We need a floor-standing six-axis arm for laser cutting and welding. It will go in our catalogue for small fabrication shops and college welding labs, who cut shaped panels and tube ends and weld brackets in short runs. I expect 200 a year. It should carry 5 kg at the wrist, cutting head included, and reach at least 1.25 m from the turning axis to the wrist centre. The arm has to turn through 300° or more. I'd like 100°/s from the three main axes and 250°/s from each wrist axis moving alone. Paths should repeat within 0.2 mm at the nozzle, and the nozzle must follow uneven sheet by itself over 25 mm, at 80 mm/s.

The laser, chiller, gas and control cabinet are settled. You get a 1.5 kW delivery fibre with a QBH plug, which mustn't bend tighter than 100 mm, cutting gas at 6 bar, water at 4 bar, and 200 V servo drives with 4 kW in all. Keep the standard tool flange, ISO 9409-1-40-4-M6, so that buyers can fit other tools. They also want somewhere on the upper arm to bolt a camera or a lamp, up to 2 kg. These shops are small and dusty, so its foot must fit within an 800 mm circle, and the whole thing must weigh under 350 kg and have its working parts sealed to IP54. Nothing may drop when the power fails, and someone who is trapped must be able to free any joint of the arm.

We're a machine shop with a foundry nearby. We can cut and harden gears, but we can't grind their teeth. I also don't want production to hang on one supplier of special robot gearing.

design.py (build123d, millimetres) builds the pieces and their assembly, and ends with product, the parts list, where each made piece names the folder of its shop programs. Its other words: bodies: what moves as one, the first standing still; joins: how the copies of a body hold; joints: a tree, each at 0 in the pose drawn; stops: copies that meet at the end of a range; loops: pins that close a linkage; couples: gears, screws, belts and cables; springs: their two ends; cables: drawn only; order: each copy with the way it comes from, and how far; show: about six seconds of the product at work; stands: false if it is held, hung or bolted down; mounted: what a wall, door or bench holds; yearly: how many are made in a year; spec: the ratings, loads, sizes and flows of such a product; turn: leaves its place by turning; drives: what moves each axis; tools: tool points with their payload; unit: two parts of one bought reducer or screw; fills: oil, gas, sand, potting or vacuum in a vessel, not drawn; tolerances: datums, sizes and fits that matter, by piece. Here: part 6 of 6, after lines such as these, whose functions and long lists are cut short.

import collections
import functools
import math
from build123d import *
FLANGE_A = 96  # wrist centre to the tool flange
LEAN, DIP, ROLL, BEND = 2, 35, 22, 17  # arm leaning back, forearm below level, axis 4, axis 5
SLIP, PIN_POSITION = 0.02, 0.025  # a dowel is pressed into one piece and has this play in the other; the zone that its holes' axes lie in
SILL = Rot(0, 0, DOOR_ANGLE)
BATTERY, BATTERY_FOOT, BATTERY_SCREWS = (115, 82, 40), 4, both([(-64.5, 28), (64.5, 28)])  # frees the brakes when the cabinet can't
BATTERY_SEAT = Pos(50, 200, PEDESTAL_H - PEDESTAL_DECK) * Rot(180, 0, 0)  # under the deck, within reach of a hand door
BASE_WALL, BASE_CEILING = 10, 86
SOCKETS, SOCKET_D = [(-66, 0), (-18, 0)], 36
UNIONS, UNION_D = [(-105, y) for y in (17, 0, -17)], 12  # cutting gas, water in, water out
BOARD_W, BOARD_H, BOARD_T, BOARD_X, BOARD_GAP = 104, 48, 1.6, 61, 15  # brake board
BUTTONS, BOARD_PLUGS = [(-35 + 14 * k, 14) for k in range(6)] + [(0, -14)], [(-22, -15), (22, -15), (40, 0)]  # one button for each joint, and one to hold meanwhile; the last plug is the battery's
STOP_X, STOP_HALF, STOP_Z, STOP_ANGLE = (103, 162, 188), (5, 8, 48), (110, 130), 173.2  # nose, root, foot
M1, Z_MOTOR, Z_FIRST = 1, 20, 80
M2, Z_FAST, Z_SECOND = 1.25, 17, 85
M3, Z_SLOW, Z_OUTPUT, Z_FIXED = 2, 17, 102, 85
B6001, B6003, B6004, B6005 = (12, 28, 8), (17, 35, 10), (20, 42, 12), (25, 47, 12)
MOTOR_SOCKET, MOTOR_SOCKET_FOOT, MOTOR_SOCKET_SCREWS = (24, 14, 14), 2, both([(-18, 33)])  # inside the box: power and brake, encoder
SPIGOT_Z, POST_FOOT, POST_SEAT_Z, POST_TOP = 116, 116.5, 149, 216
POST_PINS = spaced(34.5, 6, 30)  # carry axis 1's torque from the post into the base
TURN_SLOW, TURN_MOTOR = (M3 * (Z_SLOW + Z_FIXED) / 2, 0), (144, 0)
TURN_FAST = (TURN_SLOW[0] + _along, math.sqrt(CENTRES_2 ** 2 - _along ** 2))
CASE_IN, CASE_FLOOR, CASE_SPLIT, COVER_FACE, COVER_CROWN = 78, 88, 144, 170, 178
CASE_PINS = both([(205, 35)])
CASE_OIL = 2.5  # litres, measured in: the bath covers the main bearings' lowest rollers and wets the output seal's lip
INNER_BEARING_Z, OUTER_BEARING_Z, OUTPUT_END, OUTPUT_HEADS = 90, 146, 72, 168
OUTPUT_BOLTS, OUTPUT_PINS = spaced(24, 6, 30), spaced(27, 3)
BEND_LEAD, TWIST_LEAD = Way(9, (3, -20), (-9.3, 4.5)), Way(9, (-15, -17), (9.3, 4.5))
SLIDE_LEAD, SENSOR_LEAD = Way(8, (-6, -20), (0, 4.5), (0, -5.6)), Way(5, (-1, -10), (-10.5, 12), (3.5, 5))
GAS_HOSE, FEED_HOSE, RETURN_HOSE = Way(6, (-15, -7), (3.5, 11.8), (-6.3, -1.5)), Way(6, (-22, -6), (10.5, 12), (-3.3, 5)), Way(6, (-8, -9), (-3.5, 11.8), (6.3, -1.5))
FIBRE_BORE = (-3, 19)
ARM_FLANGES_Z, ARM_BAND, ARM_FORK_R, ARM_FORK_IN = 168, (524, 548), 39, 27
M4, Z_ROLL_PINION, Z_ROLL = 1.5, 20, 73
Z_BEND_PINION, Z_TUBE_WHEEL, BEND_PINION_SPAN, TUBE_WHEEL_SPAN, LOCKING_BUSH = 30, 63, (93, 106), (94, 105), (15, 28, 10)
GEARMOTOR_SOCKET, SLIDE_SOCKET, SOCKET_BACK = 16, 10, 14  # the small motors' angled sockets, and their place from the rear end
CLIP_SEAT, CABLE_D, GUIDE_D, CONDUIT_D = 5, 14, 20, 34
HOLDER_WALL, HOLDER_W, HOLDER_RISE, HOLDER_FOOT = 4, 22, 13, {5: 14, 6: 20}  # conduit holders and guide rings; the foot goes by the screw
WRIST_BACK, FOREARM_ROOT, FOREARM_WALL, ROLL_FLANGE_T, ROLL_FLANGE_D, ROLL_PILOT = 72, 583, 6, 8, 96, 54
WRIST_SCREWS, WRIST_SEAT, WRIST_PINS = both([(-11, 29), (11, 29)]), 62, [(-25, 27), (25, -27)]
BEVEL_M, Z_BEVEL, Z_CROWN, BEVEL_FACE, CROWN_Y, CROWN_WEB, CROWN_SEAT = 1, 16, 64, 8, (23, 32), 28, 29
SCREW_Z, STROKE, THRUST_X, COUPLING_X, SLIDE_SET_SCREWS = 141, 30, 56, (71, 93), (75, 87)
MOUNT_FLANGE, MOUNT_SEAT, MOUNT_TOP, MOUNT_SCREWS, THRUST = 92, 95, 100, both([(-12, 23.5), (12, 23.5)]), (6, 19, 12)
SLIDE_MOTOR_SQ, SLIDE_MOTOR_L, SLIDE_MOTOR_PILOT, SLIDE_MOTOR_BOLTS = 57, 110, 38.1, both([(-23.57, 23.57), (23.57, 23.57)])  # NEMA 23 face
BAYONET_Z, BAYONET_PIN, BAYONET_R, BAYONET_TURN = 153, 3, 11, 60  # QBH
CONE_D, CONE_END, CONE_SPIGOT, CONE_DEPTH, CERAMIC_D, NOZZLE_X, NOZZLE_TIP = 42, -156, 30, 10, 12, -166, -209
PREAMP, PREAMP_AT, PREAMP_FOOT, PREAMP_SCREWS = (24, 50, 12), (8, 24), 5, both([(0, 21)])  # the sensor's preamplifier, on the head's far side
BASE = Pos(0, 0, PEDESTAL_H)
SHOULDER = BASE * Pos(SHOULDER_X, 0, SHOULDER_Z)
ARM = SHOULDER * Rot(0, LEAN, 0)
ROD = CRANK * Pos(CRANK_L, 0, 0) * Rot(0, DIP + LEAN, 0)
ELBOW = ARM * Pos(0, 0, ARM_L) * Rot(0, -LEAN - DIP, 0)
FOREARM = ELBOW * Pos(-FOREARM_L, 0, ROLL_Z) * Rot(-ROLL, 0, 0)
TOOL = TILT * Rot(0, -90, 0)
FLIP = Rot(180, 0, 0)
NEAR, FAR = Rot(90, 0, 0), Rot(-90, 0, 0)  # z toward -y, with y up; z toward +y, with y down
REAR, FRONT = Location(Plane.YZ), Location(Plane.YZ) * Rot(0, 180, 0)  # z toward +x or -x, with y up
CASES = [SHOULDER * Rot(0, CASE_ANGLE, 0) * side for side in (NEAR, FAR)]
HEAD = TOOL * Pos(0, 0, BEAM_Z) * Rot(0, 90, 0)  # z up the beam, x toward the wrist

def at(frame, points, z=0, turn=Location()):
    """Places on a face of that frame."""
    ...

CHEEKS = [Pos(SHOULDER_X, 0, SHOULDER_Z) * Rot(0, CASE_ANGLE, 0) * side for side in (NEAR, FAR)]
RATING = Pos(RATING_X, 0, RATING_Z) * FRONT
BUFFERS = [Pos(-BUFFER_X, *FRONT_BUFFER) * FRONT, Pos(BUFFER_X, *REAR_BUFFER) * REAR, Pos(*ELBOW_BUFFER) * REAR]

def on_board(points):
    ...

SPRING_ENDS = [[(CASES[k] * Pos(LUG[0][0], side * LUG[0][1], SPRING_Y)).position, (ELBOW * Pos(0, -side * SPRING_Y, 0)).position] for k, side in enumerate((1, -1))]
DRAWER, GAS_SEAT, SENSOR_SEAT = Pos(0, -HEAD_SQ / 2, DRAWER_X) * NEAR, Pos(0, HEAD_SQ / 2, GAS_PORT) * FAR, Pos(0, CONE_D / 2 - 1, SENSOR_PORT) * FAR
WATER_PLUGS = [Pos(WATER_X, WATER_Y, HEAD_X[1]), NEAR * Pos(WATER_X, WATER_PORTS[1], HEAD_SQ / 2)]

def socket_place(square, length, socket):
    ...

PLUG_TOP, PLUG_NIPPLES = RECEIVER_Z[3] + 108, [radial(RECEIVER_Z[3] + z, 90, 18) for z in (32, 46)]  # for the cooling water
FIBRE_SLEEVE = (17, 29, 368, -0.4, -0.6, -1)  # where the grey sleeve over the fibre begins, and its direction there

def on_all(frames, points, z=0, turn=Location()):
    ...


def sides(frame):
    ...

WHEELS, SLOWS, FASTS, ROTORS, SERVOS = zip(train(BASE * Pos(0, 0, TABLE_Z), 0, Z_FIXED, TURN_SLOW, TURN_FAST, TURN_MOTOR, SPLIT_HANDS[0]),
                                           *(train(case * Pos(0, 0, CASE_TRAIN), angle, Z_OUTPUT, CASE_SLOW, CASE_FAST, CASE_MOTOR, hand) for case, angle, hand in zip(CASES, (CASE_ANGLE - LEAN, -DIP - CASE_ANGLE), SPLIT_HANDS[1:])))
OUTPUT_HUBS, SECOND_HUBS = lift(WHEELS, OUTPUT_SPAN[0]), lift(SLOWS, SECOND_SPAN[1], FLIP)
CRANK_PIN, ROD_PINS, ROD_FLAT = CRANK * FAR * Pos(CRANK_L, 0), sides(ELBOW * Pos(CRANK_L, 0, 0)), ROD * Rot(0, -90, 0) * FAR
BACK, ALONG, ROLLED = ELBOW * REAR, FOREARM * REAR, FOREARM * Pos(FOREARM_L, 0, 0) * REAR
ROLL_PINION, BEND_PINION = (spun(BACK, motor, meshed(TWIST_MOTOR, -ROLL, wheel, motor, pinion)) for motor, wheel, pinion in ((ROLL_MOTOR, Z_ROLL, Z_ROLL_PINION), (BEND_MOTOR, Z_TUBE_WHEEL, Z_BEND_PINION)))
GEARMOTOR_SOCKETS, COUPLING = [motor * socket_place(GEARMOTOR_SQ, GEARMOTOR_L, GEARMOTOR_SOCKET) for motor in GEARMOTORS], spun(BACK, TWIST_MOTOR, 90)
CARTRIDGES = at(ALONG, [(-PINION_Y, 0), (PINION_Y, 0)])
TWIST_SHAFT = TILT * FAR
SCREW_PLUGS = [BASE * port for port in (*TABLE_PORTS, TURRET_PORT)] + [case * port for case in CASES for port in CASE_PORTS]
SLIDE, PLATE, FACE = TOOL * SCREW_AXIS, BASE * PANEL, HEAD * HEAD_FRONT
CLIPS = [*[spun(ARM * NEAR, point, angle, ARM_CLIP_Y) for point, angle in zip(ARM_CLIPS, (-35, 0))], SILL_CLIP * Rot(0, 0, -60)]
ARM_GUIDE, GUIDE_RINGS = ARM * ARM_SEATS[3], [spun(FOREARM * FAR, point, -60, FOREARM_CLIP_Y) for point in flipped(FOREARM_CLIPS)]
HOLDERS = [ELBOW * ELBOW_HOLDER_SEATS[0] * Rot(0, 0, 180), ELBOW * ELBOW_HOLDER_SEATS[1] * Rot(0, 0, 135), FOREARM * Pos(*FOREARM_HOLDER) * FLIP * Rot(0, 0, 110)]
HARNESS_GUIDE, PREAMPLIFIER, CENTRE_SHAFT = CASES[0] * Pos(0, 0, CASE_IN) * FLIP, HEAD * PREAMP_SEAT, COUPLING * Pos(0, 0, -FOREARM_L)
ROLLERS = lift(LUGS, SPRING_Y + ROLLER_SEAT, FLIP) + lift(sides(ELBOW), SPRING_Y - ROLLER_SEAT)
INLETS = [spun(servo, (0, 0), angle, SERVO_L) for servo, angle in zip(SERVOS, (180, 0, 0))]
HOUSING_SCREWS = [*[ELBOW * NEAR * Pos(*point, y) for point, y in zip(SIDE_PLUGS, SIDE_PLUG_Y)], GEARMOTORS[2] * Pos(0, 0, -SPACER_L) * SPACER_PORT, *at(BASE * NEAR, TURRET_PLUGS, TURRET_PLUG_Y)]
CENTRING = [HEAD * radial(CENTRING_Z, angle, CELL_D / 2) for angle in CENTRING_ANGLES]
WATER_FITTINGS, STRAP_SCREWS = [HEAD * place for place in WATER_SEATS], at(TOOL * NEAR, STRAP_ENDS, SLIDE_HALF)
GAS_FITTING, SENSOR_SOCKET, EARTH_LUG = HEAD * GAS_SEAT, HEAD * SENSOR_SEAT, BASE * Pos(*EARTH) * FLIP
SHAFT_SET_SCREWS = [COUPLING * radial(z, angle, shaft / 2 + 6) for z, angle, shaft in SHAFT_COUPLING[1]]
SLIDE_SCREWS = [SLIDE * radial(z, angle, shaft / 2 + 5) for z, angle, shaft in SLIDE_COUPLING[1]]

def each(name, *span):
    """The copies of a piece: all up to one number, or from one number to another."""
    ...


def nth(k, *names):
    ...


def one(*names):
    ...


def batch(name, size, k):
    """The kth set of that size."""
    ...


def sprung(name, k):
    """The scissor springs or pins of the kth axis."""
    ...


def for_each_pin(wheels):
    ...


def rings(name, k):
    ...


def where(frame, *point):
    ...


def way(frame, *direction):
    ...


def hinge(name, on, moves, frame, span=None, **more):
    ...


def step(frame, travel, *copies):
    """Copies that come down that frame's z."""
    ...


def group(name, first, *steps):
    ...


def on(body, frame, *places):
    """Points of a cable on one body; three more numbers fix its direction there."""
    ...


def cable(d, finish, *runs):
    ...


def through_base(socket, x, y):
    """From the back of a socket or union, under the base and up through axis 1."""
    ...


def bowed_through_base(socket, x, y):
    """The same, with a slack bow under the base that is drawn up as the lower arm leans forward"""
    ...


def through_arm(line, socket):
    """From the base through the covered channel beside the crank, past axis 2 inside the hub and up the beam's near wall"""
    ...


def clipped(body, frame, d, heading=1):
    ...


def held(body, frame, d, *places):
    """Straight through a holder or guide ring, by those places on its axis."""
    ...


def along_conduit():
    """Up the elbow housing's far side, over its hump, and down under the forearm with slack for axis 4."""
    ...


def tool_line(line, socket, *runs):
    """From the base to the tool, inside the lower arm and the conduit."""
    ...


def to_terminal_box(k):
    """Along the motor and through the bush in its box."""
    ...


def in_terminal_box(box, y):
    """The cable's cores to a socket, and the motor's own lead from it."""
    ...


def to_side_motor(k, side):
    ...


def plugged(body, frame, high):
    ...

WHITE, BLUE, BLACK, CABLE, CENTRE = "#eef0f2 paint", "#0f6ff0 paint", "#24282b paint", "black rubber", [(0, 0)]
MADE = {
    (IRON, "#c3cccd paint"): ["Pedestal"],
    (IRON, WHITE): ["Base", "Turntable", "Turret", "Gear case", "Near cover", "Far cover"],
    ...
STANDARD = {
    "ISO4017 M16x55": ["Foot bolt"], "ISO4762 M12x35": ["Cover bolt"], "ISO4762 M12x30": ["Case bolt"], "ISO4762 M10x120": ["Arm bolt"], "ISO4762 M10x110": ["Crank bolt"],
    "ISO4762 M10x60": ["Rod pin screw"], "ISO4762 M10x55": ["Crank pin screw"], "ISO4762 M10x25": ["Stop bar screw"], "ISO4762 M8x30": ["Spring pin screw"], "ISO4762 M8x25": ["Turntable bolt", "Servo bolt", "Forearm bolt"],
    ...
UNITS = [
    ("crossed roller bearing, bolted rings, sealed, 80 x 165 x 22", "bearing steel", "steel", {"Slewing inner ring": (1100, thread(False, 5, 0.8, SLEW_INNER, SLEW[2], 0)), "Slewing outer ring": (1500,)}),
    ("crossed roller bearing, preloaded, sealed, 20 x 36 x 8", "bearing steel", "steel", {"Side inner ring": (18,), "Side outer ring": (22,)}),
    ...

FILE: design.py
# Dowels (m6 in reamed holes), pins, seals and bearing rings, and what each copy is pressed into or onto. The mating piece slides over the dowels. The other rings slide into their seats; two of them are bonded.
PRESSED = {
    "Joint dowel": one("Turntable") + each("Gear case", 2), "Joint diamond pin": one("Turntable") + each("Gear case", 2), "Plate dowel": one("Elbow housing"), "Plate diamond pin": one("Elbow housing"),
    "Case dowel": 4 * one("Turret"), "Wrist dowel": 2 * one("Wrist fork"), "Flange dowel": one("Flange"),
    "Output dowel": sorted(3 * each("Output shaft", 2)), "Crown dowel": 2 * one("Tilt housing"), "Pinion pin": each("Motor pinion", 3), "Cable bush": 2 * one("Turret") + each("Terminal box", 3),
    "Tie inner ring": one("Tie pin"), "Crank sleeve": one("Crank"), "Post dowel": 6 * one("Gear post"), "Button boot": 7 * one("Socket plate"), "Drawer key": one("Head body"),
    "Tool dowel": 2 * one("Tool bracket") + 2 * one("Slide body") + 2 * one("Carriage"), "Sealing cap": 2 * one("Lower arm"), "Elbow seal": 2 * one("Lower arm"), "Crown seal": 2 * one("Wrist fork"), "Flange seal": one("Tilt housing"),
    "Slow inner ring": sorted(2 * each("Slow shaft", 3)), "Fast inner ring": sorted(2 * each("Fast shaft", 3)), "Needle bearing": sorted(2 * each("Cartridge", 2)),
    "Thin inner ring": 3 * one("Flange"), "Thin outer ring": 3 * one("Tilt housing") + one("Roll gear"), "Rod outer ring": 4 * one("Rod"),
    "Twist inner ring": one("Twist shaft"), "Tube inner ring": one("Tube gear"), "Tube outer ring": one("Tube steady"),
    "Output scissor pin": for_each_pin(one("Fixed scissor wheel") + each("Output scissor wheel", 2)), "Second scissor pin": for_each_pin(each("Second scissor wheel", 3)),
}
AXES = ("turn", "shoulder", "crank")


def pin_holes(d, places):
    """Reamed holes on close positions; each place lies in a hole's mouth, its z pointing out."""
    return [{"at": where(place, 0, 0, -3), "d": d, "size": "H7", "position": PIN_POSITION} for place in places]


def split_group(name, k, hub, wheel, scissor):
    """A wheel with its springs and its scissor wheel. One of the two enters the mesh first, and the other is turned against the springs until it follows."""
    return group(f"{name} split {k}", wheel, step(hub * FLIP, 20, sprung(f"{name} scissor spring", k)),
                 group(f"{name} scissor {k}", scissor, step(hub, 20, sprung(f"{name} scissor pin", k))), step(hub * FLIP, 25, f"@{name} scissor {k}"))


def output_wheel_steps(k, wheel, scissor):
    frame = WHEELS[k - 1]
    return [step(frame, 70, f"Output wheel washer-{k}"), step(frame * Rot(0, 90, 0), 20, f"Output key-{k}"), split_group("Output", k, frame, wheel, scissor)]


def cluster_steps(k, frame):
    """The two countershafts of a train. Wheels and bearings are pressed on at the bench, and the outer rings slide into their seats.
    The slow shaft comes second: its wheel passes in under the first wheel, and then down."""
    slow, fast = SLOWS[k - 1], FASTS[k - 1]
    aside = [(4, (TURN_SLOW[0] - TURN_FAST[0], -TURN_FAST[1], 0)), (38, (0, -1, 0))] if k == 1 else [(34, (-1, 0, 0))]  # out of mesh, and clear of the first wheel
    moves = [(B6004[2] + 1, (0, 0, 1)), *aside, (100, (0, 0, 1))]
    return [group(f"fast {k}", f"Fast shaft-{k}", step(fast * Rot(0, 90, 0), 20, f"Fast key-{k}"), step(fast, 35, f"First wheel-{k}"), step(fast, 20, rings("Fast", 2 * k)), step(fast * FLIP, 20, rings("Fast", 2 * k - 1))),
            step(frame, 100, f"@fast {k}"),
            group(f"slow {k}", f"Slow shaft-{k}", step(slow * FLIP, 45, f"Second wheel washer-{k}"), step(slow * Rot(0, 90, 0), 20, f"Slow key-{k}"),
                  split_group("Second", k, SECOND_HUBS[k - 1], f"Second wheel-{k}", f"Second scissor wheel-{k}"), step(slow * FLIP, 45, f"@Second split {k}"), step(slow * FLIP, 20, rings("Slow", 2 * k - 1))),
            {"put": [f"@slow {k}"], "path": [[far * v for v in way(frame, *direction)] for far, direction in moves]}]


def top_bearing_steps(k, frame):
    """The slow shaft's upper bearing follows the output wheel, which can't pass it; it is warmed to 90 C and drops on."""
    return [step(frame, 40, rings("Slow", 2 * k))]


def servo_steps(k, frame):
    return [group(f"servo {k}", nth(k, "Servo", "Servo rotor"), step(frame * FLIP, 30, f"Motor pinion-{k}"), step(ROTORS[k - 1] * NEAR, 25, f"Pinion pin-{k}")), step(frame, 260, f"@servo {k}"), step(frame, 260, batch("Servo bolt", 4, k)),
            group(f"box {k}", f"Terminal box-{k}", step(frame * FLIP, 20, f"Cable bush-{k + 2}"), step(frame, 30, nth(k, "Motor socket", "Encoder socket")), step(frame, 30, batch("Motor socket screw", 2, k))),
            step(frame, 140, f"@box {k}"), step(frame, 120, batch("Terminal box screw", 4, k)), step(frame, 120, f"Terminal lid-{k}"), step(frame, 120, batch("Lid screw", 6, k))]


def plug_steps(first, last):
    return [step(SCREW_PLUGS[k - 1], 12, f"Screw plug-{k}") for k in range(first, last + 1)]


def case_steps(k):
    """A gear case, from its dowels to its cover and motor."""
    case, cover = CASES[k - 1], ("Near cover-1", "Far cover-1")[k - 1]
    return [step(case, 90, batch("Case dowel", 2, k)), step(case, 90, f"Gear case-{k}"), step(case, 100, batch("Case bolt", 6, k)), step(case, 90, f"Output seal-{k + 1}"), step(case, 80, f"Main cup-{2 * k - 1}"),
            *cluster_steps(k + 1, case),
            group(f"output {k}", f"Output shaft-{k}", *output_wheel_steps(k + 1, f"Output wheel-{k}", f"Output scissor wheel-{k}"), step(case, 60, f"@Output split {k + 1}"),
                  step(case * FLIP, 50, f"Main cone-{2 * k - 1}"), step(case, 40, f"Main cone-{2 * k}"), step(case * FLIP, 20, batch("Output dowel", 3, k))),
            step(case, 110, f"@output {k}"), *top_bearing_steps(k + 1, case), step(case, 50, nth(k + 1, "Joint dowel", "Joint diamond pin")),
            step(case, 50, cover), step(case, 70, batch("Cover bolt", 7, k)), step(case, 50, f"Main cup-{2 * k}"),
            *servo_steps(k + 1, case), *plug_steps(3 * k + 2, 3 * k + 4)]


def roller_steps(k):
    return [step(ROLLERS[k - 1], 20, nth(k, "Hook roller hub", "Hook roller")), step(ROLLERS[k - 1], 30, f"Hook roller screw-{k}")]


def cap_steps(k):
    case = CASES[k - 1]
    return [step(case, 150, each(("Arm bolt", "Crank bolt")[k - 1], 6)), step(case, 30, f"Main shim-{k}"), group(f"cap {k}", f"Bearing cap-{k}", {"put": [f"Cap ring-{k}"], "in_place": "opened"}), step(case, 40, f"@cap {k}"), step(case, 30, batch("Cap screw", 3, k)),
            step(BASE, 60, f"Lifting eye-{k}"), step(case, 50, f"Spring pin screw-{k}"),
            group(f"spring pin {k}", f"Spring pin-{k}", *roller_steps(k)), {"put": [f"@spring pin {k}"], "path": [[18 * v for v in way(case * FLIP)], [-150, 0, 60]]}]


def cartridge_steps(k):
    return [group(f"cartridge {k}", f"Cartridge-{k}", step(ALONG * FLIP, 15, f"Needle bearing-{2 * k - 1}"), step(ALONG, 15, f"Needle bearing-{2 * k}"), step(ALONG * FLIP, 10, f"Thrust washer-{2 * k - 1}"),
                  step(ALONG * FLIP, 90, f"Bevel pinion-{k}"), step(ALONG, 40, f"Thrust washer-{2 * k}"), step(ALONG, 40, f"Pinion gear-{k}")),
            step(ALONG, 20, batch("Cartridge shim", 2, k)), step(ALONG, 100, f"@cartridge {k}"), step(ALONG, 50, batch("Cartridge screw", 2, k)), step(sides(FOREARM)[k - 1], 30, f"Crown seal-{k}")]


def split_set(name, k):
    return [f"{name} wheel washer-{k}", *sprung(f"{name} scissor pin", k), *sprung(f"{name} scissor spring", k)]


def rollers(*numbers):
    return [copy for k in numbers for copy in nth(k, "Hook roller hub", "Hook roller", "Hook roller screw")]


def side_steps(k):
    side = sides(FOREARM)[k - 1]
    return [step(side, 30, f"Wrist shim-{k}"), group(f"side {k}", f"Side cover-{k}", step(side * FLIP, 15, rings("Side", k)), step(side, 10, f"Wrist cap-{k}")), step(side, 30, f"@side {k}"), step(side, 30, batch("Side cover screw", 6, k))]


product = {
    "name": "Six-axis laser cutting and welding robot",
    "yearly": 200,
    "pieces": {
        **{name: {"folder": name.lower().replace(" ", "_"), "material": material, "finish": finish} for (material, finish), names in MADE.items() for name in names},
        **{name: {"bought": sold, **({"finish": "zinc steel"} if " M" in sold else {})} for sold, names in STANDARD.items() for name in names},
        **{name: {"bought": sold, "material": material, "finish": finish, **dict(zip(("grams", "threads"), data))} for sold, material, finish, parts in UNITS for name, data in parts.items()},
    },
    "bodies": {
        "base": one("Pedestal", "Base"),
        "turret": [*one("Slewing outer ring", "Turntable", "Post seal", "Turret", "Rating plate", "Hood", "Near cover", "Far cover"), *each("Slewing ring screw", 10), *each("Turntable bolt", 10), *each("Joint dowel", 3), *each("Joint diamond pin", 3), *each("Output seal", 3),
                   *each("Rating plate screw", 4), *each("Gauge pad screw", 2), *each("Cable bush", 5), *each("Hood screw", 4), *each("Slow outer ring", 6), *each("Fast outer ring", 6), *each("Servo", 3), *each("Servo bolt", 12), *each("Terminal box", 3), *each("Motor socket", 3),
                   *each("Encoder socket", 3), *each("Motor socket screw", 6), *each("Screw plug", 10), *each("Housing blanking screw", 4, 5),
                   *one("Harness guide", "Harness guard", "Hood blanking screw"), *each("Guide screw", 2), *each("Guard screw", 4), *rollers(1, 2),
                   *each("Terminal box screw", 12), *each("Terminal lid", 3), *each("Lid screw", 18), *each("Case dowel", 4), *each("Case bolt", 12), *each("Cover bolt", 14), *each("Main cup", 4), *each("Cap screw", 6),
                   *[name for k in (1, 2) for name in nth(k, "Gear case", "Main shim", "Bearing cap", "Cap ring", "Lifting eye", "Spring pin", "Spring pin screw", "Spring")]],
        **{f"{axis} slow": nth(k, "Slow shaft", "Second wheel", "Second scissor wheel", "Slow key") + split_set("Second", k) + batch("Slow inner ring", 2, k) for k, axis in enumerate(AXES, 1)},
        **{f"{axis} fast": nth(k, "Fast shaft", "First wheel", "Fast key") + batch("Fast inner ring", 2, k) for k, axis in enumerate(AXES, 1)},
        **{f"{axis} rotor": nth(k, "Servo rotor", "Motor pinion", "Pinion pin") for k, axis in enumerate(AXES, 1)},
        "lower arm": [*one("Lower arm", "Output shaft", "Output wheel", "Output scissor wheel", "Tie outer ring", "Guide clip"), "Output key-2", *split_set("Output", 2), *each("Main cone", 2), *each("Arm bolt", 6), *each("Output dowel", 3),
                      *each("Elbow cup", 2), *each("Elbow shim", 2), *each("Elbow seal", 2), *each("Sealing cap", 2), *each("Buffer", 3), *each("Buffer screw", 3), *each("Blanking screw", 6, 8), *each("Cable clip", 2), *each("Clip screw", 2), "Clip screw-4"],
        "crank": [*one("Crank", "Crank sleeve", "Tie pin", "Tie inner ring", "Crank pin", "Crank spacer", "Crank pin screw"), *nth(2, "Output shaft", "Output wheel", "Output scissor wheel"), "Output key-3", *split_set("Output", 3), *each("Main cone", 3, 4), *each("Crank bolt", 6),
                  *each("Output dowel", 4, 6), *each("Rod inner ring", 2), "Distance ring-1"],
        "rod": ["Rod-1", *each("Rod outer ring", 4)],
        "elbow": [*one("Elbow housing", "Rod pin", "Rod sleeve", "Rod pin screw", "Shelf", "Motor plate", "Motor spacer", "Bend gearmotor", "Roll seal"), *each("Rod inner ring", 3, 4), *each("Elbow cone", 2), *each("Elbow pin", 2),
                  *each("Elbow pin screw", 8), *each("Housing blanking screw", 3), *each("Shelf screw", 4), *each("Blanking screw", 2), *one("Plate dowel", "Plate diamond pin"), *each("Motor plate screw", 6), *each("Gearmotor", 2),
                  *each("Gearmotor screw", 8), *each("Spacer screw", 4), *each("Roll cup", 2), "Distance ring-2", *each("Conduit holder", 2), *each("Holder screw", 2), *rollers(3, 4)],
        "roll pinion": one("Roll pinion", "Gearmotor output"),
        "bend drive": one("Bend pinion", "Bend gearmotor output"),
        "forearm": [*one("Forearm", "Roll tube", "Roll gear", "Roll shim", "Wrist fork", "Centre outer ring", "Tube steady", "Tube outer ring"), *each("Roll cone", 2), *each("Roll gear screw", 6), *each("Forearm bolt", 4), *each("Blanking screw", 3, 5), *each("Wrist dowel", 2),
                    *each("Wrist screw", 4), *each("Cartridge", 2), *each("Cartridge screw", 4), *each("Cartridge shim", 4), *each("Needle bearing", 4), *each("Thrust washer", 4), *each("Side cover", 2), *each("Side cover screw", 12), *each("Wrist cap", 2),
                    *each("Steady screw", 4), *each("Side outer ring", 2), *each("Crown seal", 2), "Thin outer ring-4", *each("Guide ring", 2), *each("Clip screw", 5, 6), *nth(3, "Conduit holder", "Holder screw")],
        "middle tube": [*one("Middle tube", "Tube gear", "Bush", "Tube inner ring", "Tube wheel", "Locking bush"), "Thin inner ring-4"],
        "centre shaft": [*one("Centre shaft", "Centre key", "Centre gear", "Centre inner ring", "Shaft coupling"), *each("Shaft coupling screw", 3), "Gearmotor output-2"],
        **{f"{axis} pinion": nth(k, "Bevel pinion", "Pinion gear") for k, axis in enumerate(("bend", "twist"), 1)},
        "tilt": [*one("Tilt housing", "Tilt cap", "Trunnion", "Crown wheel", "Twist outer ring", "Side inner ring", "Wrist shim", "Flange seal"), *each("Crown screw", 6), *each("Crown dowel", 2), *each("Thin outer ring", 3)],
        "twist shaft": [*one("Twist shaft", "Mitre gear", "Mitre shim", "Twist inner ring", "Twist crown wheel"), "Side inner ring-2", *each("Wrist shim", 2, 3)],
        "flange": [*one("Flange", "Mitre washer", "Mitre screw", "Flange dowel", "Tool bracket", "Slide body", "Rail", "Slide mount", "Thrust outer ring", "Slide motor", "Strap screw"), "Mitre gear-2", *each("Thin inner ring", 3),
                   *each("Flange screw", 4), *each("Bracket screw", 4), *each("Tool dowel", 4), *each("Rail screw", 3), *each("Mount screw", 4), *each("Slide motor screw", 4), *one("Slide wiper", "Mount wiper"), *each("Mount plug", 2)],
        "slide screw": one("Ball screw", "Thrust inner ring", "Thrust nut", "Slide coupling", "Slide rotor") + each("Slide coupling screw", 2),
        "head": [*one("Carriage", "Rail block", "Ball nut", "Head body", "Lens spacer", "Collimator", "Fibre plug", "Plug screw", "Drawer", "Window", "Sensor cone", "Ceramic", "Nozzle", "Gas fitting", "Sensor socket"),
                 *one("Lens cell", "Lens retainer", "Nozzle contact", "Preamplifier", "Fibre receiver", "Focus lock ring", "Drawer key"), *each("Cone screw", 4), *each("Tool dowel", 5, 6), "Strap screw-2",
                 *[copy for name in ("Centring screw", "Centring plunger", "Plunger ball", "Water fitting", "Water plug", "Head blanking screw", "Preamplifier screw") for copy in each(name, 2)],
                 *each("Carriage screw", 4), *each("Nut screw", 4), *each("Head screw", 4), *one("Focus lens", "Collimating lens", "Window ring"), *each("Head ring", 2), *each("Collimator screw", 4), *each("Drawer screw", 2)],
    },
    # The gear rooms of axes 1 to 3 are filled and drained through their screw plugs; those of elbow and wrist are packed with grease.
    # Their joint faces, the motors' flanges and the terminal lids have liquid gasket, and all screws a sealing thread-locker. Socket cap screws are class 12.9
    "joins": [
        *[[f"{a}-{k}", f"{b}-{k}", "press"] for k in (1, 2, 3) for a, b in (("Second wheel", "Slow shaft"), ("First wheel", "Fast shaft"))],
        *[[f"{a}-{k}", f"{b}-{k}", "press"] for k in (1, 2) for a, b in (("Output wheel", "Output shaft"), ("Pinion gear", "Bevel pinion"))],
        *[[*one(a, b), "press"] for a, b in (("Fixed gear", "Gear post"), ("Post seal", "Turntable"), ("Output seal", "Turret"), ("Tie pin", "Crank"), ("Roll seal", "Elbow housing"),
                                             ("Tube gear", "Middle tube"), ("Bush", "Tube gear"), ("Centre gear", "Centre shaft"), ("Trunnion", "Tilt housing"), ("Mitre gear", "Twist shaft"))],
        *[[f"Output seal-{k + 1}", f"Gear case-{k}", "press"] for k in (1, 2)],
        ["Mitre gear-2", "Flange-1", "press"], [*one("Twist crown wheel", "Twist shaft"), "press"],
        *[[*one("Locking bush", part), "clamp"] for part in ("Middle tube", "Tube wheel")],
        *[[*nth(k, name, "Side cover"), "glue"] for name in ("Wrist cap", "Side outer ring") for k in (1, 2)], [*one("Tilt cap", "Tilt housing"), "glue"],
        [*one("Roll pinion", "Gearmotor output"), "glue"], [*one("Bend pinion", "Bend gearmotor output"), "glue"],
        [*one("Slide wiper", "Slide body"), "glue"], [*one("Mount wiper", "Slide mount"), "glue"],
        *[[*nth(k, "Motor pinion", "Servo rotor"), "glue"] for k in (1, 2, 3)], [*one("Thrust outer ring", "Slide mount"), "glue"], [*one("Centre inner ring", "Centre shaft"), "glue"],  # with retaining compound
        *[[f"{name}-{k}", seat, "press"] for name, seats in PRESSED.items() for k, seat in enumerate(seats, 1)],
    ],
    "joints": [
        hinge("turn", "base", "turret", BASE, [-170, 170]),
        hinge("shoulder", "turret", "lower arm", SHOULDER * FAR, [-70 - LEAN, 70 - LEAN]),
        hinge("elbow", "lower arm", "elbow", ELBOW * FAR, [LEAN + DIP - 70, LEAN + DIP + 65]),
        hinge("crank", "turret", "crank", SHOULDER * FAR, [DIP - 140, DIP + 70]),  # shoulder plus elbow: the controller keeps the forearm from rising past 70 degrees
        hinge("rod", "crank", "rod", ROD * FAR),
        hinge("roll", "elbow", "forearm", ROLLED, [ROLL - 150, ROLL + 150]),
        hinge("bend", "forearm", "tilt", FOREARM * FAR, [-115 - BEND, 115 - BEND]),
        hinge("twist", "tilt", "flange", TOOL, [-300, 300]),  # the bare wrist's range; with the tool's fibre and leads on, the controller keeps within 180 either way
        {"name": "height", "type": "slide", "on": "flange", "moves": "head", "at": where(SLIDE), "axis": way(SLIDE), "range": [-STROKE / 2, STROKE / 2]},
        *[hinge(f"{axis} {shaft}", "turret", f"{axis} {shaft}", frames[k]) for k, axis in enumerate(AXES) for shaft, frames in (("slow", SLOWS), ("fast", FASTS), ("rotor", ROTORS))],
        hinge("roll pinion", "elbow", "roll pinion", ROLL_PINION),
        hinge("bend drive", "elbow", "bend drive", BEND_PINION),
        hinge("middle tube", "forearm", "middle tube", ALONG),
        hinge("centre shaft", "forearm", "centre shaft", ALONG),
        hinge("bend pinion", "forearm", "bend pinion", CARTRIDGES[0]),
        hinge("twist pinion", "forearm", "twist pinion", CARTRIDGES[1]),
        hinge("twist shaft", "forearm", "twist shaft", TWIST_SHAFT),
        hinge("slide screw", "flange", "slide screw", SLIDE),
    ],
    "stops": [
        *[{"joint": "turn", "at": angle, "between": one("Turntable", "Stop bar")} for angle in (-STOP_ANGLE, STOP_ANGLE)],
        {"joint": "shoulder", "at": -76 - LEAN, "between": one("Buffer", "Turret")}, {"joint": "shoulder", "at": 71 - LEAN, "between": ["Buffer-2", "Turret-1"]},
        {"joint": "elbow", "at": LEAN + DIP - 70, "between": one("Crank sleeve", "Lower arm")}, {"joint": "elbow", "at": LEAN + DIP + 65, "between": ["Rod sleeve-1", "Buffer-3"]},
        {"joint": "height", "at": -STROKE / 2, "between": one("Carriage", "Slide body")}, {"joint": "height", "at": STROKE / 2, "between": one("Carriage", "Slide mount")},
    ],
    "loops": [{"between": ["rod", "elbow"], "at": where(ROD_PINS[1]), "axis": way(ROD_PINS[1])}],
    # The wrist is a differential: the bend drive also turns with axis 4, and the twist shaft with axis 5. Each mesh follows its own axis here
    "couples": [
        *[{"follows": f"{axis} slow", "drive": axis, "ratio": ratio / Z_SLOW, "between": [f"Slow shaft-{k}", wheel]}
          for k, (axis, ratio, wheel) in enumerate(zip(AXES, (Z_FIXED, Z_OUTPUT, -Z_OUTPUT), ("Fixed gear-1", *each("Output wheel", 2))), 1)],
        *[{"follows": f"{axis} fast", "drive": f"{axis} slow", "ratio": -Z_SECOND / Z_FAST, "between": nth(k, "Fast shaft", "Second wheel")} for k, axis in enumerate(AXES, 1)],
        *[{"follows": f"{axis} rotor", "drive": f"{axis} fast", "ratio": -Z_FIRST / Z_MOTOR, "between": nth(k, "Motor pinion", "First wheel")} for k, axis in enumerate(AXES, 1)],
        {"follows": "roll pinion", "drive": "roll", "ratio": -Z_ROLL / Z_ROLL_PINION, "between": one("Roll pinion", "Roll gear")},
        {"follows": "bend pinion", "drive": "bend", "ratio": Z_CROWN / Z_BEVEL, "between": one("Bevel pinion", "Crown wheel")},
        {"follows": "middle tube", "drive": "bend pinion", "ratio": -1, "between": one("Tube gear", "Pinion gear")},
        {"follows": "bend drive", "drive": "middle tube", "ratio": -Z_TUBE_WHEEL / Z_BEND_PINION, "between": one("Bend pinion", "Tube wheel")},
        {"follows": "twist shaft", "drive": "twist", "ratio": -1, "between": each("Mitre gear", 2)},
        {"follows": "twist pinion", "drive": "twist shaft", "ratio": -Z_CROWN / Z_BEVEL, "between": ["Bevel pinion-2", "Twist crown wheel-1"]},
        {"follows": "centre shaft", "drive": "twist pinion", "ratio": -1, "between": ["Centre gear-1", "Pinion gear-2"]},
        {"follows": "slide screw", "drive": "height", "ratio": -180, "between": one("Ball screw", "Ball nut"), "unit": True},
    ],
    "springs": [{"copy": f"Spring-{k}", "from": ["turret", list(low)], "to": ["elbow", list(high)]} for k, (low, high) in enumerate(SPRING_ENDS, 1)],
    # Rated torques are the motors' after the gearing; on axes 5 and 6 they are what the bevel teeth bear for good.
    "drives": [
        {"joint": "turn", "by": nth(1, "Servo", "Servo rotor"), "rated": 290, "peak": 400, "speed": 120, "brake": True},
        {"joint": "shoulder", "by": nth(2, "Servo", "Servo rotor"), "rated": 340, "peak": 600, "speed": 120, "brake": True},
        {"joint": "elbow", "by": nth(3, "Servo", "Servo rotor"), "rated": 300, "peak": 400, "speed": 120, "brake": True, "with": "shoulder"},
        {"joint": "roll", "by": nth(1, "Gearmotor", "Gearmotor output"), "rated": 31, "peak": 35, "speed": 280, "brake": True},
        {"joint": "bend", "by": one("Bend gearmotor", "Bend gearmotor output"), "rated": 22, "peak": 30, "speed": 280, "brake": True, "with": "roll"},
        {"joint": "twist", "by": nth(2, "Gearmotor", "Gearmotor output"), "rated": 7.5, "peak": 15, "speed": 280, "brake": True, "with": "roll"},  # and with bend
        {"joint": "height", "by": one("Slide motor", "Slide rotor"), "rated": 100, "peak": 200, "speed": 100, "brake": True},
    ],
    "tools": [{"on": "Flange-1", "at": where(TOOL, 0, 0, FLANGE_A), "payload_kg": 5}],
    # Supply, from the control cabinet:
    #   200 V three-phase from its six servo drivers: socket 1 to the servos of axes 1 to 3 (5.6 A rated, 16 A peak each, 1.5 mm2),
    #   socket 2 to the gearmotors of axes 4 to 6 (1.5 A rated, 4.5 A peak each, 0.75 mm2). Each motor's hybrid cable also carries its
    #   absolute encoder (5 V, 0.1 A, serial, to the same driver) and its brake.
    #   24 V, 10 A, socket 2: the six brake outputs of axes 1 to 6 (0.8 A each on axes 1 to 3, 0.3 A on 4 to 6) pass through the brake board.
    #   The seventh driver, the slide's (24 V, 4 A rated, 8 A peak), stands in the cabinet too and has a brake output of its own (0.2 A).
    #   One hybrid cable from socket 2 carries the slide motor's phases (0.75 mm2), encoder and brake.
    #   The nozzle reaches the preamplifier on the head by its sleeve, the spring pin and 0.2 m of coax. A screened four-core lead (24 V, 50 mA, and the signal)
    #   runs through socket 2 to the cabinet's height controller, which commands the seventh driver.
    #   The cabinet fuses each rail. Each motor's frame has the earth core of its cable, and the base has an earth screw of its own.
    #   The stop button on cabinet and pendant takes safe torque off on all seven drivers, opens the contactor that feeds them (200 V, and the slide's 24 V) and drops all seven brakes.
    #   24 V release rail, socket 2, fused and clamped on the board: live only while the pendant's enabling switch is held in service mode, and cut by the stop button.
    #   The board's buttons release one brake each from it, so that neither a button nor a failed transistor alone lets an axis fall.
    #   While the board's seventh button is held, its own 24 V battery feeds the same six, with the mains off or the stop button pressed too.
    #   Diodes keep the battery off the cabinet and the drivers.
    #   The laser's interlock loop runs inside the fibre's armour and is closed by the receiver only when the bayonet is locked; the stop button and the chiller's flow switch lie in it too.
    #   Cutting gas and cooling water (2 l/min, through the head's body and the fibre plug in series) enter by the three unions.
    #   A cable is drawn as one strand from its socket, whatever its cores, and the brakes' cores as two looms to the board
    "cables": [
        cable(10, CABLE, through_base(SOCKETS[0], 18, 4), to_terminal_box(0)),
        cable(10, CABLE, through_base(SOCKETS[0], 14, -11), to_side_motor(1, -1)),
        cable(10, CABLE, through_base(SOCKETS[0], 12, 15), to_side_motor(2, 1)),
        cable(CABLE_D, CABLE, bowed_through_base(SOCKETS[1], 5, -2), on("turret", BASE, (24, -10, 290), (76, -42, 400), (118, -62, 462), (84, -65, 532)), on("lower arm", ARM, (45, -65, 150), (6, -65, 206)), clipped("lower arm", CLIPS[1], CABLE_D),
              clipped("lower arm", CLIPS[0], CABLE_D), on("lower arm", ARM, (63, -70, 368), (134, -59, 435)), on("rod", ROD, (41, -30, 435), (19, -22, 607)), on("elbow", ELBOW, (155, -29, 63)),
              plugged("elbow", GEARMOTOR_SOCKETS[0] * REAR, GEARMOTOR_SOCKET / 2)),
        cable(BEND_LEAD.d, CABLE, through_arm(BEND_LEAD, SOCKETS[1]), on("lower arm", ARM, (-4, -8, ARM_BAND[0], 0, 0, 1)), on("elbow", ELBOW, (54, -11, 36), (101, -7, 44), (155, 19, 56), (200, 58, 110)),
              plugged("elbow", GEARMOTOR_SOCKETS[1] * FRONT, GEARMOTOR_SOCKET / 2)),
        cable(TWIST_LEAD.d, CABLE, through_arm(TWIST_LEAD, SOCKETS[1]), on("lower arm", ARM, (-18, -20, ARM_BAND[0], 0, 0, 1)), on("elbow", ELBOW, (58, -21, 26), (114, -21, 47), (191, -8, 71)),
              plugged("elbow", GEARMOTOR_SOCKETS[2] * FLIP, GEARMOTOR_SOCKET / 2)),
        cable(3, "#9ab52b plastic", on("base", PLATE, (SOCKETS[0][0], 9, -16, 0, 0, -1), (SOCKETS[0][0], 2, -70)), plugged("base", EARTH_LUG * Pos(0, 0, 4.8) * REAR, 16)),
        *[lead for box in INLETS for _, y in MOTOR_SOCKET_SCREWS for lead in in_terminal_box(box, y)],
        cable(6, CABLE, on("base", PLATE, (SOCKETS[1][0], 6, -16, 0, 0, -1), (12, -4, -44), (*on_board(BOARD_PLUGS)[0], -BOARD_GAP - 12, 0, 0, 1))),
        cable(6, CABLE, on("base", PLATE, (SOCKETS[0][0], -6, -16, 0, 0, -1), (10, -12, -62), (*on_board(BOARD_PLUGS)[1], -BOARD_GAP - 12, 0, 0, 1))),
        cable(5, CABLE, on("base", BATTERY_SEAT, (0, BATTERY[1] / 2, BATTERY[2] / 2, 0, 1, 0)), on("base", BASE, (60, 40, -8), (115, 50, 16), (190, 88, 20)),
              on("base", PLATE, (*on_board(BOARD_PLUGS)[2], -BOARD_GAP - 12, 0, 0, 1))),
        cable(CONDUIT_D, CABLE, along_conduit()),
        tool_line(SLIDE_LEAD, SOCKETS[1], on("forearm", FOREARM, (114, 37, 56)), on("flange", TOOL, (107, -44, 58), (122, -64, 125), (146, -56, 143)),
                  plugged("flange", SLIDE * Pos(0, 0, MOUNT_TOP) * socket_place(SLIDE_MOTOR_SQ, SLIDE_MOTOR_L, SLIDE_SOCKET) * FLIP, SLIDE_SOCKET / 2)),
        tool_line(GAS_HOSE, UNIONS[0], on("forearm", FOREARM, (120, 36, 62)), on("head", TOOL, (119, -21, 56), (140, -67, 143), (137, -61, 213), (115, -12, 259), (61, 60, 244), (-7, 86, 241)), plugged("head", GAS_FITTING, 14)),
        tool_line(SENSOR_LEAD, SOCKETS[1], on("forearm", FOREARM, (108, 46, 36)), on("head", TOOL, (39, -20, 43), (43, -60, 124), (48, -44, 170), (41, 27, 173)), plugged("head", PREAMPLIFIER * Pos(0, 0, PREAMP[2] / 2) * REAR, PREAMP[0] / 2)),
        cable(3, CABLE, on("head", PREAMPLIFIER, (8, PREAMP[1] / 2 - 8, PREAMP[2] - 3, 0, 1, 0)), on("head", HEAD, (14, 37, -60), (6, 48, -112)), plugged("head", SENSOR_SOCKET, 10)),
        tool_line(FEED_HOSE, UNIONS[1], on("forearm", FOREARM, (84, 54, 42)), on("head", TOOL, (48, 48, 44), (50, 66, 132), (30, 92, 228)), plugged("head", WATER_FITTINGS[0], 14)),
        cable(6, CABLE, on("head", WATER_FITTINGS[1], (0, 0, 14, 0, 0, 1)), on("head", HEAD, (-4, 66, 84, 0, 0, 1), (6, 46, 164, 0, 0, 1)), plugged("head", HEAD * PLUG_NIPPLES[0], 0)),
        tool_line(RETURN_HOSE, UNIONS[2], on("forearm", FOREARM, (99, 43, 66)), on("head", TOOL, (110, 36, 32), (139, 78, 118), (155, 93, 185)), plugged("head", HEAD * PLUG_NIPPLES[1], 0)),
        cable(4, "zinc steel", on("flange", STRAP_SCREWS[0], (0, 0, 2, -0.5, 0.8, 1)), on("head", STRAP_SCREWS[1], (0, 0, 2, -0.5, 0.8, -1))),

        # The fibre is one length from the laser, with no joint: a slack turn in the pedestal takes axis 1's twist, and it runs outside the lower arm
        # It slides in its guides on arm and forearm. Its last loop bows out to the far side, 1000 long to the plug, and keeps a radius of 100 over the wrist's range
        cable(CABLE_D, "#e8703a plastic", clipped("base", CLIPS[2], CABLE_D, -1), on("base", SILL, (176, -159, 28), (-65, -218, 27), (-226, 47, 32), (-145, 177, 26), (-11, 185, 37), (67, 102, 112)),
              on("base", BASE, (*FIBRE_BORE, BASE_CEILING, 0, 0, 1), (*FIBRE_BORE, POST_TOP, 0, 0, 1)), on("turret", BASE, (12, 22, 280), (116, 52, 437), (102, 61, 522)), on("lower arm", ARM, (116, 68, 130), (18, 68, 202)), clipped("lower arm", ARM_GUIDE, GUIDE_D, -1),
              on("lower arm", ARM, (18, 68, 412), (30, 91, 482)), on("elbow", ELBOW, (126, 213, 63), (185, 169, 152), (170, 86, 223), (96, -45, 276), (-63, -121, 297), (-130, -140, 253)),
              on("forearm", FOREARM, (515, -87, -43), (415, 18, -65), (332, 53, -44)), held("forearm", GUIDE_RINGS[1], GUIDE_D, HOLDER_W / 4, -HOLDER_W / 4), on("forearm", FOREARM, (171, 92, 73), (136, 144, 145)),
              on("head", HEAD, (239, 296, 344), (148, 238, 458), (63, 102, 439), FIBRE_SLEEVE)),
        cable(CABLE_D, "#d9dbdb plastic", on("head", HEAD, FIBRE_SLEEVE), plugged("head", HEAD, PLUG_TOP)),
    ],
    "order": [
        {"put": ["Pedestal-1"]}, step(BATTERY_SEAT, 60, "Release battery-1"), step(BATTERY_SEAT, 80, each("Battery screw", 4)),
        group("axis 1", "Turntable-1", step(BASE, 30, "Post seal-1"), step(BASE * FLIP, 40, one("Slewing inner ring", "Slewing outer ring")), step(BASE * FLIP, 50, each("Slewing ring screw", 10)),
              group("post", "Gear post-1", step(BASE * FLIP, 20, each("Post dowel", 6))), step(BASE, 60, "@post"), step(BASE, 100, each("Post screw", 10)),
              *cluster_steps(1, BASE), *output_wheel_steps(1, "Fixed gear-1", "Fixed scissor wheel-1"), step(BASE, 60, "@Output split 1"), *top_bearing_steps(1, BASE), step(BASE, 80, one("Joint dowel", "Joint diamond pin")),
              group("turret", "Turret-1", step(BASE * FLIP, 80, "Output seal-1"), step(NEAR, 30, "Cable bush-1"), step(FAR, 30, "Cable bush-2")), step(BASE, 80, "@turret"), step(BASE * FLIP, 70, each("Turntable bolt", 10)),
              *plug_steps(1, 4), group("base", "Base-1", step(BASE, 90, "Stop bar-1"), step(BASE, 90, each("Stop bar screw", 2))),
              step(BASE * FLIP, 120, "@base"), step(BASE * FLIP, 140, each("Base screw", 10)), step(EARTH_LUG, 100, "Earth lug-1"), step(EARTH_LUG, 100, "Earth lock washer-1"), step(EARTH_LUG, 100, "Earth screw-1")),
        step(BASE, 40, "@axis 1"), step(BASE, 70, each("Foot bolt", 3)),
        group("panel", "Socket plate-1", step(PLATE, 30, each("Socket", 2), each("Bulkhead union", 3), each("Button boot", 7)), step(PLATE * FLIP, 30, each("Socket nut", 2), each("Union nut", 3)),
              step(PLATE, 20, each("Board screw", 4)), step(PLATE * FLIP, 20, each("Standoff", 4)),
              step(PLATE * FLIP, 20, "Brake board-1"), step(PLATE * FLIP, 20, each("Board screw", 5, 8))),
        step(PLATE, 40, "@panel"), step(PLATE, 30, each("Socket plate screw", 4)),
        step(BASE * RATING, 20, "Rating plate-1"), step(BASE * RATING, 20, each("Rating plate screw", 4)), step(NEAR, 30, each("Gauge pad screw", 2), each("Housing blanking screw", 4, 5)),
        *servo_steps(1, BASE), step(BASE, 220, "Hood-1"), step(BASE, 220, each("Hood screw", 4)), step(NEAR, 20, "Hood blanking screw-1"),
        *case_steps(1), step(FAR, 250, "Harness guide-1"), step(FAR, 250, each("Guide screw", 2)), step(FAR, 250, "Harness guard-1"), step(FAR, 250, each("Guard screw", 4)),
        group("lower arm", "Lower arm-1", *[step(ARM * place, 30, f"{name}-{k}") for k, place in enumerate(BUFFERS, 1) for name in ("Buffer", "Buffer screw")],
              step(ARM * FRONT, 20, each("Blanking screw", 6, 7)), step(NEAR, 20, "Blanking screw-8"), step(NEAR, 40, "Sealing cap-1"), step(FAR, 40, "Sealing cap-2"),
              step(NEAR, 30, "Elbow shim-1"), step(FAR, 30, "Elbow shim-2"), step(NEAR, 30, one("Elbow cup", "Elbow cone")), step(FAR, 30, nth(2, "Elbow cup", "Elbow cone")), step(NEAR, 20, "Elbow seal-1"), step(FAR, 20, "Elbow seal-2")),
        step(FAR, 300, "@lower arm"), *cap_steps(1),
        group("crank", "Crank-1", step(NEAR, 30, "Tie pin-1"), step(NEAR, 30, rings("Tie", 1)), step(NEAR, 50, "Crank sleeve-1"),
              group("rod", "Rod-1", step(NEAR, 20, rings("Rod", 1), rings("Rod", 3)), step(FAR, 20, each("Distance ring", 2)), step(FAR, 20, rings("Rod", 2), rings("Rod", 4)), step(NEAR, 50, "Crank pin-1"), step(FAR, 30, "Crank spacer-1")),
              step(NEAR, 30, "@rod"), step(NEAR, 70, "Crank pin screw-1")),
        step(FAR, 250, "@crank"), *case_steps(2), *cap_steps(2),
        group("upper arm", "Elbow housing-1", step(BACK * FLIP, 50, one("Roll cup", "Roll cone")), step(BACK * FLIP, 30, "Roll seal-1"), step(BACK, 90, nth(2, "Roll cup", "Roll cone")),
              group("forearm", "Wrist fork-1", *cartridge_steps(1), *cartridge_steps(2), step(ALONG, 40, each("Wrist dowel", 2)),
                    group("centre shaft", "Centre shaft-1", step(ALONG * FLIP, 30, "Centre gear-1"), step(ALONG * FLIP, 15, rings("Centre", 1))), step(ALONG, 50, "@centre shaft"),
                    group("middle tube", "Tube gear-1", step(ALONG * FLIP, 20, "Bush-1"), step(ALONG, 40, "Middle tube-1")), step(ALONG, 780, "@middle tube"),
                    step(ALONG, 790, "Tube steady-1"), step(ALONG, 750, rings("Tube", 1)), step(ALONG, 70, each("Steady screw", 4)),
                    step(ALONG, 800, "Forearm-1"), step(ALONG * FLIP, 130, each("Wrist screw", 4)), step(ALONG, 290, "Roll tube-1"), step(ALONG, 290, each("Forearm bolt", 4)),
                    group("tilt", "Tilt housing-1", step(TOOL * FLIP, 55, rings("Thin", 1)), step(TOOL * FLIP, 50, rings("Thin", 2)), step(TOOL, 15, rings("Thin", 3)), step(TOOL, 15, "Flange seal-1"), step(TOOL, 80, "Flange-1"),
                          step(TOOL * FLIP, 45, "Mitre gear-2"), step(TOOL * FLIP, 35, "Mitre washer-1"), step(TOOL * FLIP, 45, "Mitre screw-1"), step(TOOL * FLIP, 15, "Tilt cap-1")), step(TOOL, 80, "@tilt"),
                    step(FOREARM * NEAR, 40, "Trunnion-1", each("Crown dowel", 2)), step(FOREARM * NEAR, 30, "Crown wheel-1"), step(FOREARM * NEAR, 40, each("Crown screw", 6)),  # an anvil through the far seal backs the housing
                    group("twist shaft", "Twist shaft-1", step(TWIST_SHAFT, 30, "Twist crown wheel-1"), step(TWIST_SHAFT * FLIP, 20, "Wrist shim-3"), step(TWIST_SHAFT * FLIP, 20, rings("Twist", 1)),
                          step(TWIST_SHAFT * FLIP, 15, "Mitre shim-1"), step(TWIST_SHAFT * FLIP, 15, "Mitre gear-1")), step(TWIST_SHAFT, 45, "@twist shaft"),
                    *side_steps(1), *side_steps(2), step(FOREARM * NEAR, 20, each("Blanking screw", 3, 5))),
              step(BACK * FLIP, 400, "@forearm"), step(BACK, 90, "Roll shim-1"), step(BACK, 90, "Roll gear-1"), step(BACK, 100, each("Roll gear screw", 6)), step(BACK, 70, rings("Thin", 4)),
              step(BACK, 60, "Tube wheel-1"), step(BACK, 60, "Locking bush-1"),
              step(COUPLING * Rot(0, 90, 0), 10, "Centre key-1"), step(BACK, 40, "Shaft coupling-1"), *[step(place, 15, f"Shaft coupling screw-{k}") for k, place in enumerate(SHAFT_SET_SCREWS[:2], 1)],
              step(BACK, 40, one("Plate dowel", "Plate diamond pin")), step(BACK, 60, "Motor plate-1"), step(BACK, 60, each("Motor plate screw", 6)),
              group("roll motor", one("Gearmotor", "Gearmotor output"), step(BACK * FLIP, 40, "Roll pinion-1")), step(BACK, 110, "@roll motor"),
              group("bend motor", one("Bend gearmotor", "Bend gearmotor output"), step(BACK * FLIP, 40, "Bend pinion-1")), step(BACK, 90, "@bend motor"),
              step(BACK, 140, each("Gearmotor screw", 8)), step(BACK, 140, "Motor spacer-1"), step(BACK, 140, nth(2, "Gearmotor", "Gearmotor output")), step(BACK, 180, each("Spacer screw", 4)), step(SHAFT_SET_SCREWS[2], 35, "Shaft coupling screw-3"),
              step(HOUSING_SCREWS[2], 20, "Housing blanking screw-3"), step(ELBOW, 60, "Shelf-1"), step(ELBOW, 80, each("Shelf screw", 4), each("Blanking screw", 2)), step(NEAR, 30, each("Housing blanking screw", 2))),
        step(ELBOW, 250, "@upper arm"), step(NEAR, 60, "Elbow pin-1"), step(NEAR, 60, each("Elbow pin screw", 4)), step(FAR, 60, "Elbow pin-2"), step(FAR, 60, each("Elbow pin screw", 5, 8)),
        step(NEAR, 130, "Rod pin-1"), step(FAR, 90, "Rod sleeve-1"), step(FAR, 90, "Rod pin screw-1"), *roller_steps(3), *roller_steps(4),
        step(TOOL, 30, "Flange dowel-1"), step(TOOL, 30, "Tool bracket-1"), step(TOOL, 40, each("Flange screw", 4)),
        step(TOOL, 20, each("Tool dowel", 2)), step(TOOL, 30, "Slide body-1"), step(TOOL, 70, each("Bracket screw", 4)), step(TOOL, 60, "Rail-1"), step(TOOL, 60, each("Rail screw", 3)), step(SLIDE, 80, "Rail block-1"), step(TOOL, 20, "Slide wiper-1"),
        group("carriage", "Carriage-1", step(SLIDE, 70, one("Ball nut", "Ball screw")), step(SLIDE, 80, each("Nut screw", 4))), step(TOOL, 50, "@carriage"), step(TOOL, 100, each("Carriage screw", 4)),
        step(SLIDE, 20, each("Tool dowel", 3, 4)), group("mount", "Slide mount-1", step(TOOL, 20, "Mount wiper-1")), step(SLIDE, 50, "@mount"),
        step(SLIDE, 70, each("Mount screw", 4)), step(SLIDE, 60, rings("Thrust", 1)), step(SLIDE, 50, "Thrust nut-1"), step(SLIDE, 50, "Slide coupling-1"), step(SLIDE, 40, one("Slide motor", "Slide rotor")), step(SLIDE, 130, each("Slide motor screw", 4)),
        step(SLIDE_SCREWS[0], 30, each("Slide coupling screw", 2)), step(SLIDE_SCREWS[0], 12, each("Mount plug", 2)), step(TOOL * NEAR, 20, each("Strap screw", 2)), step(TOOL, 20, each("Tool dowel", 5, 6)),
        group("head", "Head body-1", *[step(HEAD * place, 15, f"Water plug-{k}") for k, place in enumerate(WATER_PLUGS, 1)],
              group("focus", "Lens cell-1", step(HEAD, 20, "Focus lens-1"), step(HEAD, 20, "Lens retainer-1")), step(HEAD, 90, "@focus"), step(HEAD, 90, "Lens spacer-1"),
              *[step(place, 20, copy) for place, copy in zip(CENTRING, each("Centring screw", 2) + [nth(k, "Centring plunger", "Plunger ball") for k in (1, 2)])],
              group("collimator", "Collimator-1", step(HEAD * FLIP, 20, "Head ring-1"), step(HEAD * FLIP, 20, "Collimating lens-1")), step(HEAD, 30, "@collimator"), step(HEAD, 120, each("Collimator screw", 4)),
              group("receiver", "Fibre receiver-1", step(HEAD * FLIP, 40, "Focus lock ring-1")), step(HEAD, 40, "@receiver"), step(HEAD * DRAWER, 20, "Drawer key-1", each("Head blanking screw", 2)),
              group("drawer", "Drawer-1", step(HEAD * FLIP, 15, "Window-1"), step(HEAD * FLIP, 15, "Window ring-1")), step(HEAD * DRAWER, 60, "@drawer"), step(HEAD * DRAWER, 20, each("Drawer screw", 2)),
              step(HEAD * FLIP, 20, "Head ring-2"), step(HEAD * FLIP, 30, "Sensor cone-1"), step(HEAD * FLIP, 120, each("Cone screw", 4)), step(HEAD * FLIP, 40, one("Ceramic", "Nozzle contact")), step(HEAD * FLIP, 20, "Nozzle-1"),
              step(GAS_FITTING, 20, one("Gas fitting", "Sensor socket", "Preamplifier"), each("Water fitting", 2)), step(PREAMPLIFIER, 20, each("Preamplifier screw", 2))),
        step(TOOL, 30, "@head"), step(TOOL, 80, each("Head screw", 4)),
        {**step(HEAD, 50, "Fibre plug-1"), "turn": {"at": where(HEAD), "axis": way(HEAD), "angle": BAYONET_TURN}}, step(HEAD * FAR, 30, "Plug screw-1"),
        *[step(frame, 40, copy) for k, (frame, clip) in enumerate(zip([*CLIPS, ARM_GUIDE, *GUIDE_RINGS], [*each("Cable clip", 3), "Guide clip-1", *each("Guide ring", 2)]), 1) for copy in (clip, f"Clip screw-{k}")],
        *[step(frame, 60, copy) for k, frame in enumerate(HOLDERS, 1) for copy in nth(k, "Conduit holder", "Holder screw")],
        step(NEAR, 140, "Spring-1"), step(FAR, 140, "Spring-2"),
    ],
    "show": [
        {"move": {"turn": -40, "shoulder": -22, "elbow": 20, "roll": ROLL, "bend": 20}, "seconds": 1.5},
        {"move": {"height": -12}, "seconds": 0.4},
        {"move": {"turn": 0, "shoulder": -30, "elbow": 34, "twist": 25}, "seconds": 1.2, "steady": True},
        {"move": {"turn": 40, "shoulder": -22, "elbow": 20, "twist": -25}, "seconds": 1.2, "steady": True},
        {"move": {"height": 12}, "seconds": 0.4},
        {"move": {"turn": 0, "shoulder": 0, "elbow": 0, "roll": 0, "bend": 0, "twist": 0, "height": 0}, "seconds": 1.5},
    ],
    "tolerances": {name: {"features": holes} for name, holes in {
        "Base": pin_holes(6 + SLIP, at(Location(), POST_PINS, SPIGOT_Z)), "Gear post": pin_holes(6, at(Location(), POST_PINS, POST_FOOT, FLIP)),
        "Turret": pin_holes(10, on_all(CHEEKS, CASE_PINS, CASE_IN)), "Gear case": pin_holes(10 + SLIP, at(Location(), CASE_PINS, CASE_IN, FLIP)),
        "Output shaft": pin_holes(8, at(Location(), OUTPUT_PINS, OUTPUT_END, FLIP)),
        "Lower arm": pin_holes(8 + SLIP, at(NEAR, OUTPUT_PINS, OUTPUT_END)), "Crank": pin_holes(8 + SLIP, at(Location(), OUTPUT_PINS, OUTPUT_END)),
        "Wrist fork": pin_holes(4, at(REAR, WRIST_PINS, WRIST_BACK)), "Forearm": pin_holes(4 + SLIP, at(REAR, WRIST_PINS, WRIST_BACK, FLIP)),
    }.items()},
    "fills": [{"in": case, "of": "mineral oil", "litres": CASE_OIL} for case in each("Gear case", 2)],
    "stands": False,
    "mounted": ["Pedestal-1"],
    "spec": {
        "grams": 304000,
        "volts": 200, "watts": 4000,
        "ip": 54,  # of motors, sockets, bearings and gear rooms; the cable ways are open
        "flows": [{"of": "air", "bar": 6, "in": where(GAS_FITTING, 0, 0, 8), "out": where(HEAD, 0, 0, NOZZLE_TIP + 1), "bore": 1.5},  # the cutting gas
                  {"of": "water", "bar": 4, "in": where(WATER_FITTINGS[0], 0, 0, 8), "out": where(WATER_FITTINGS[1], 0, 0, 8), "bore": 2.5}],
    },
}
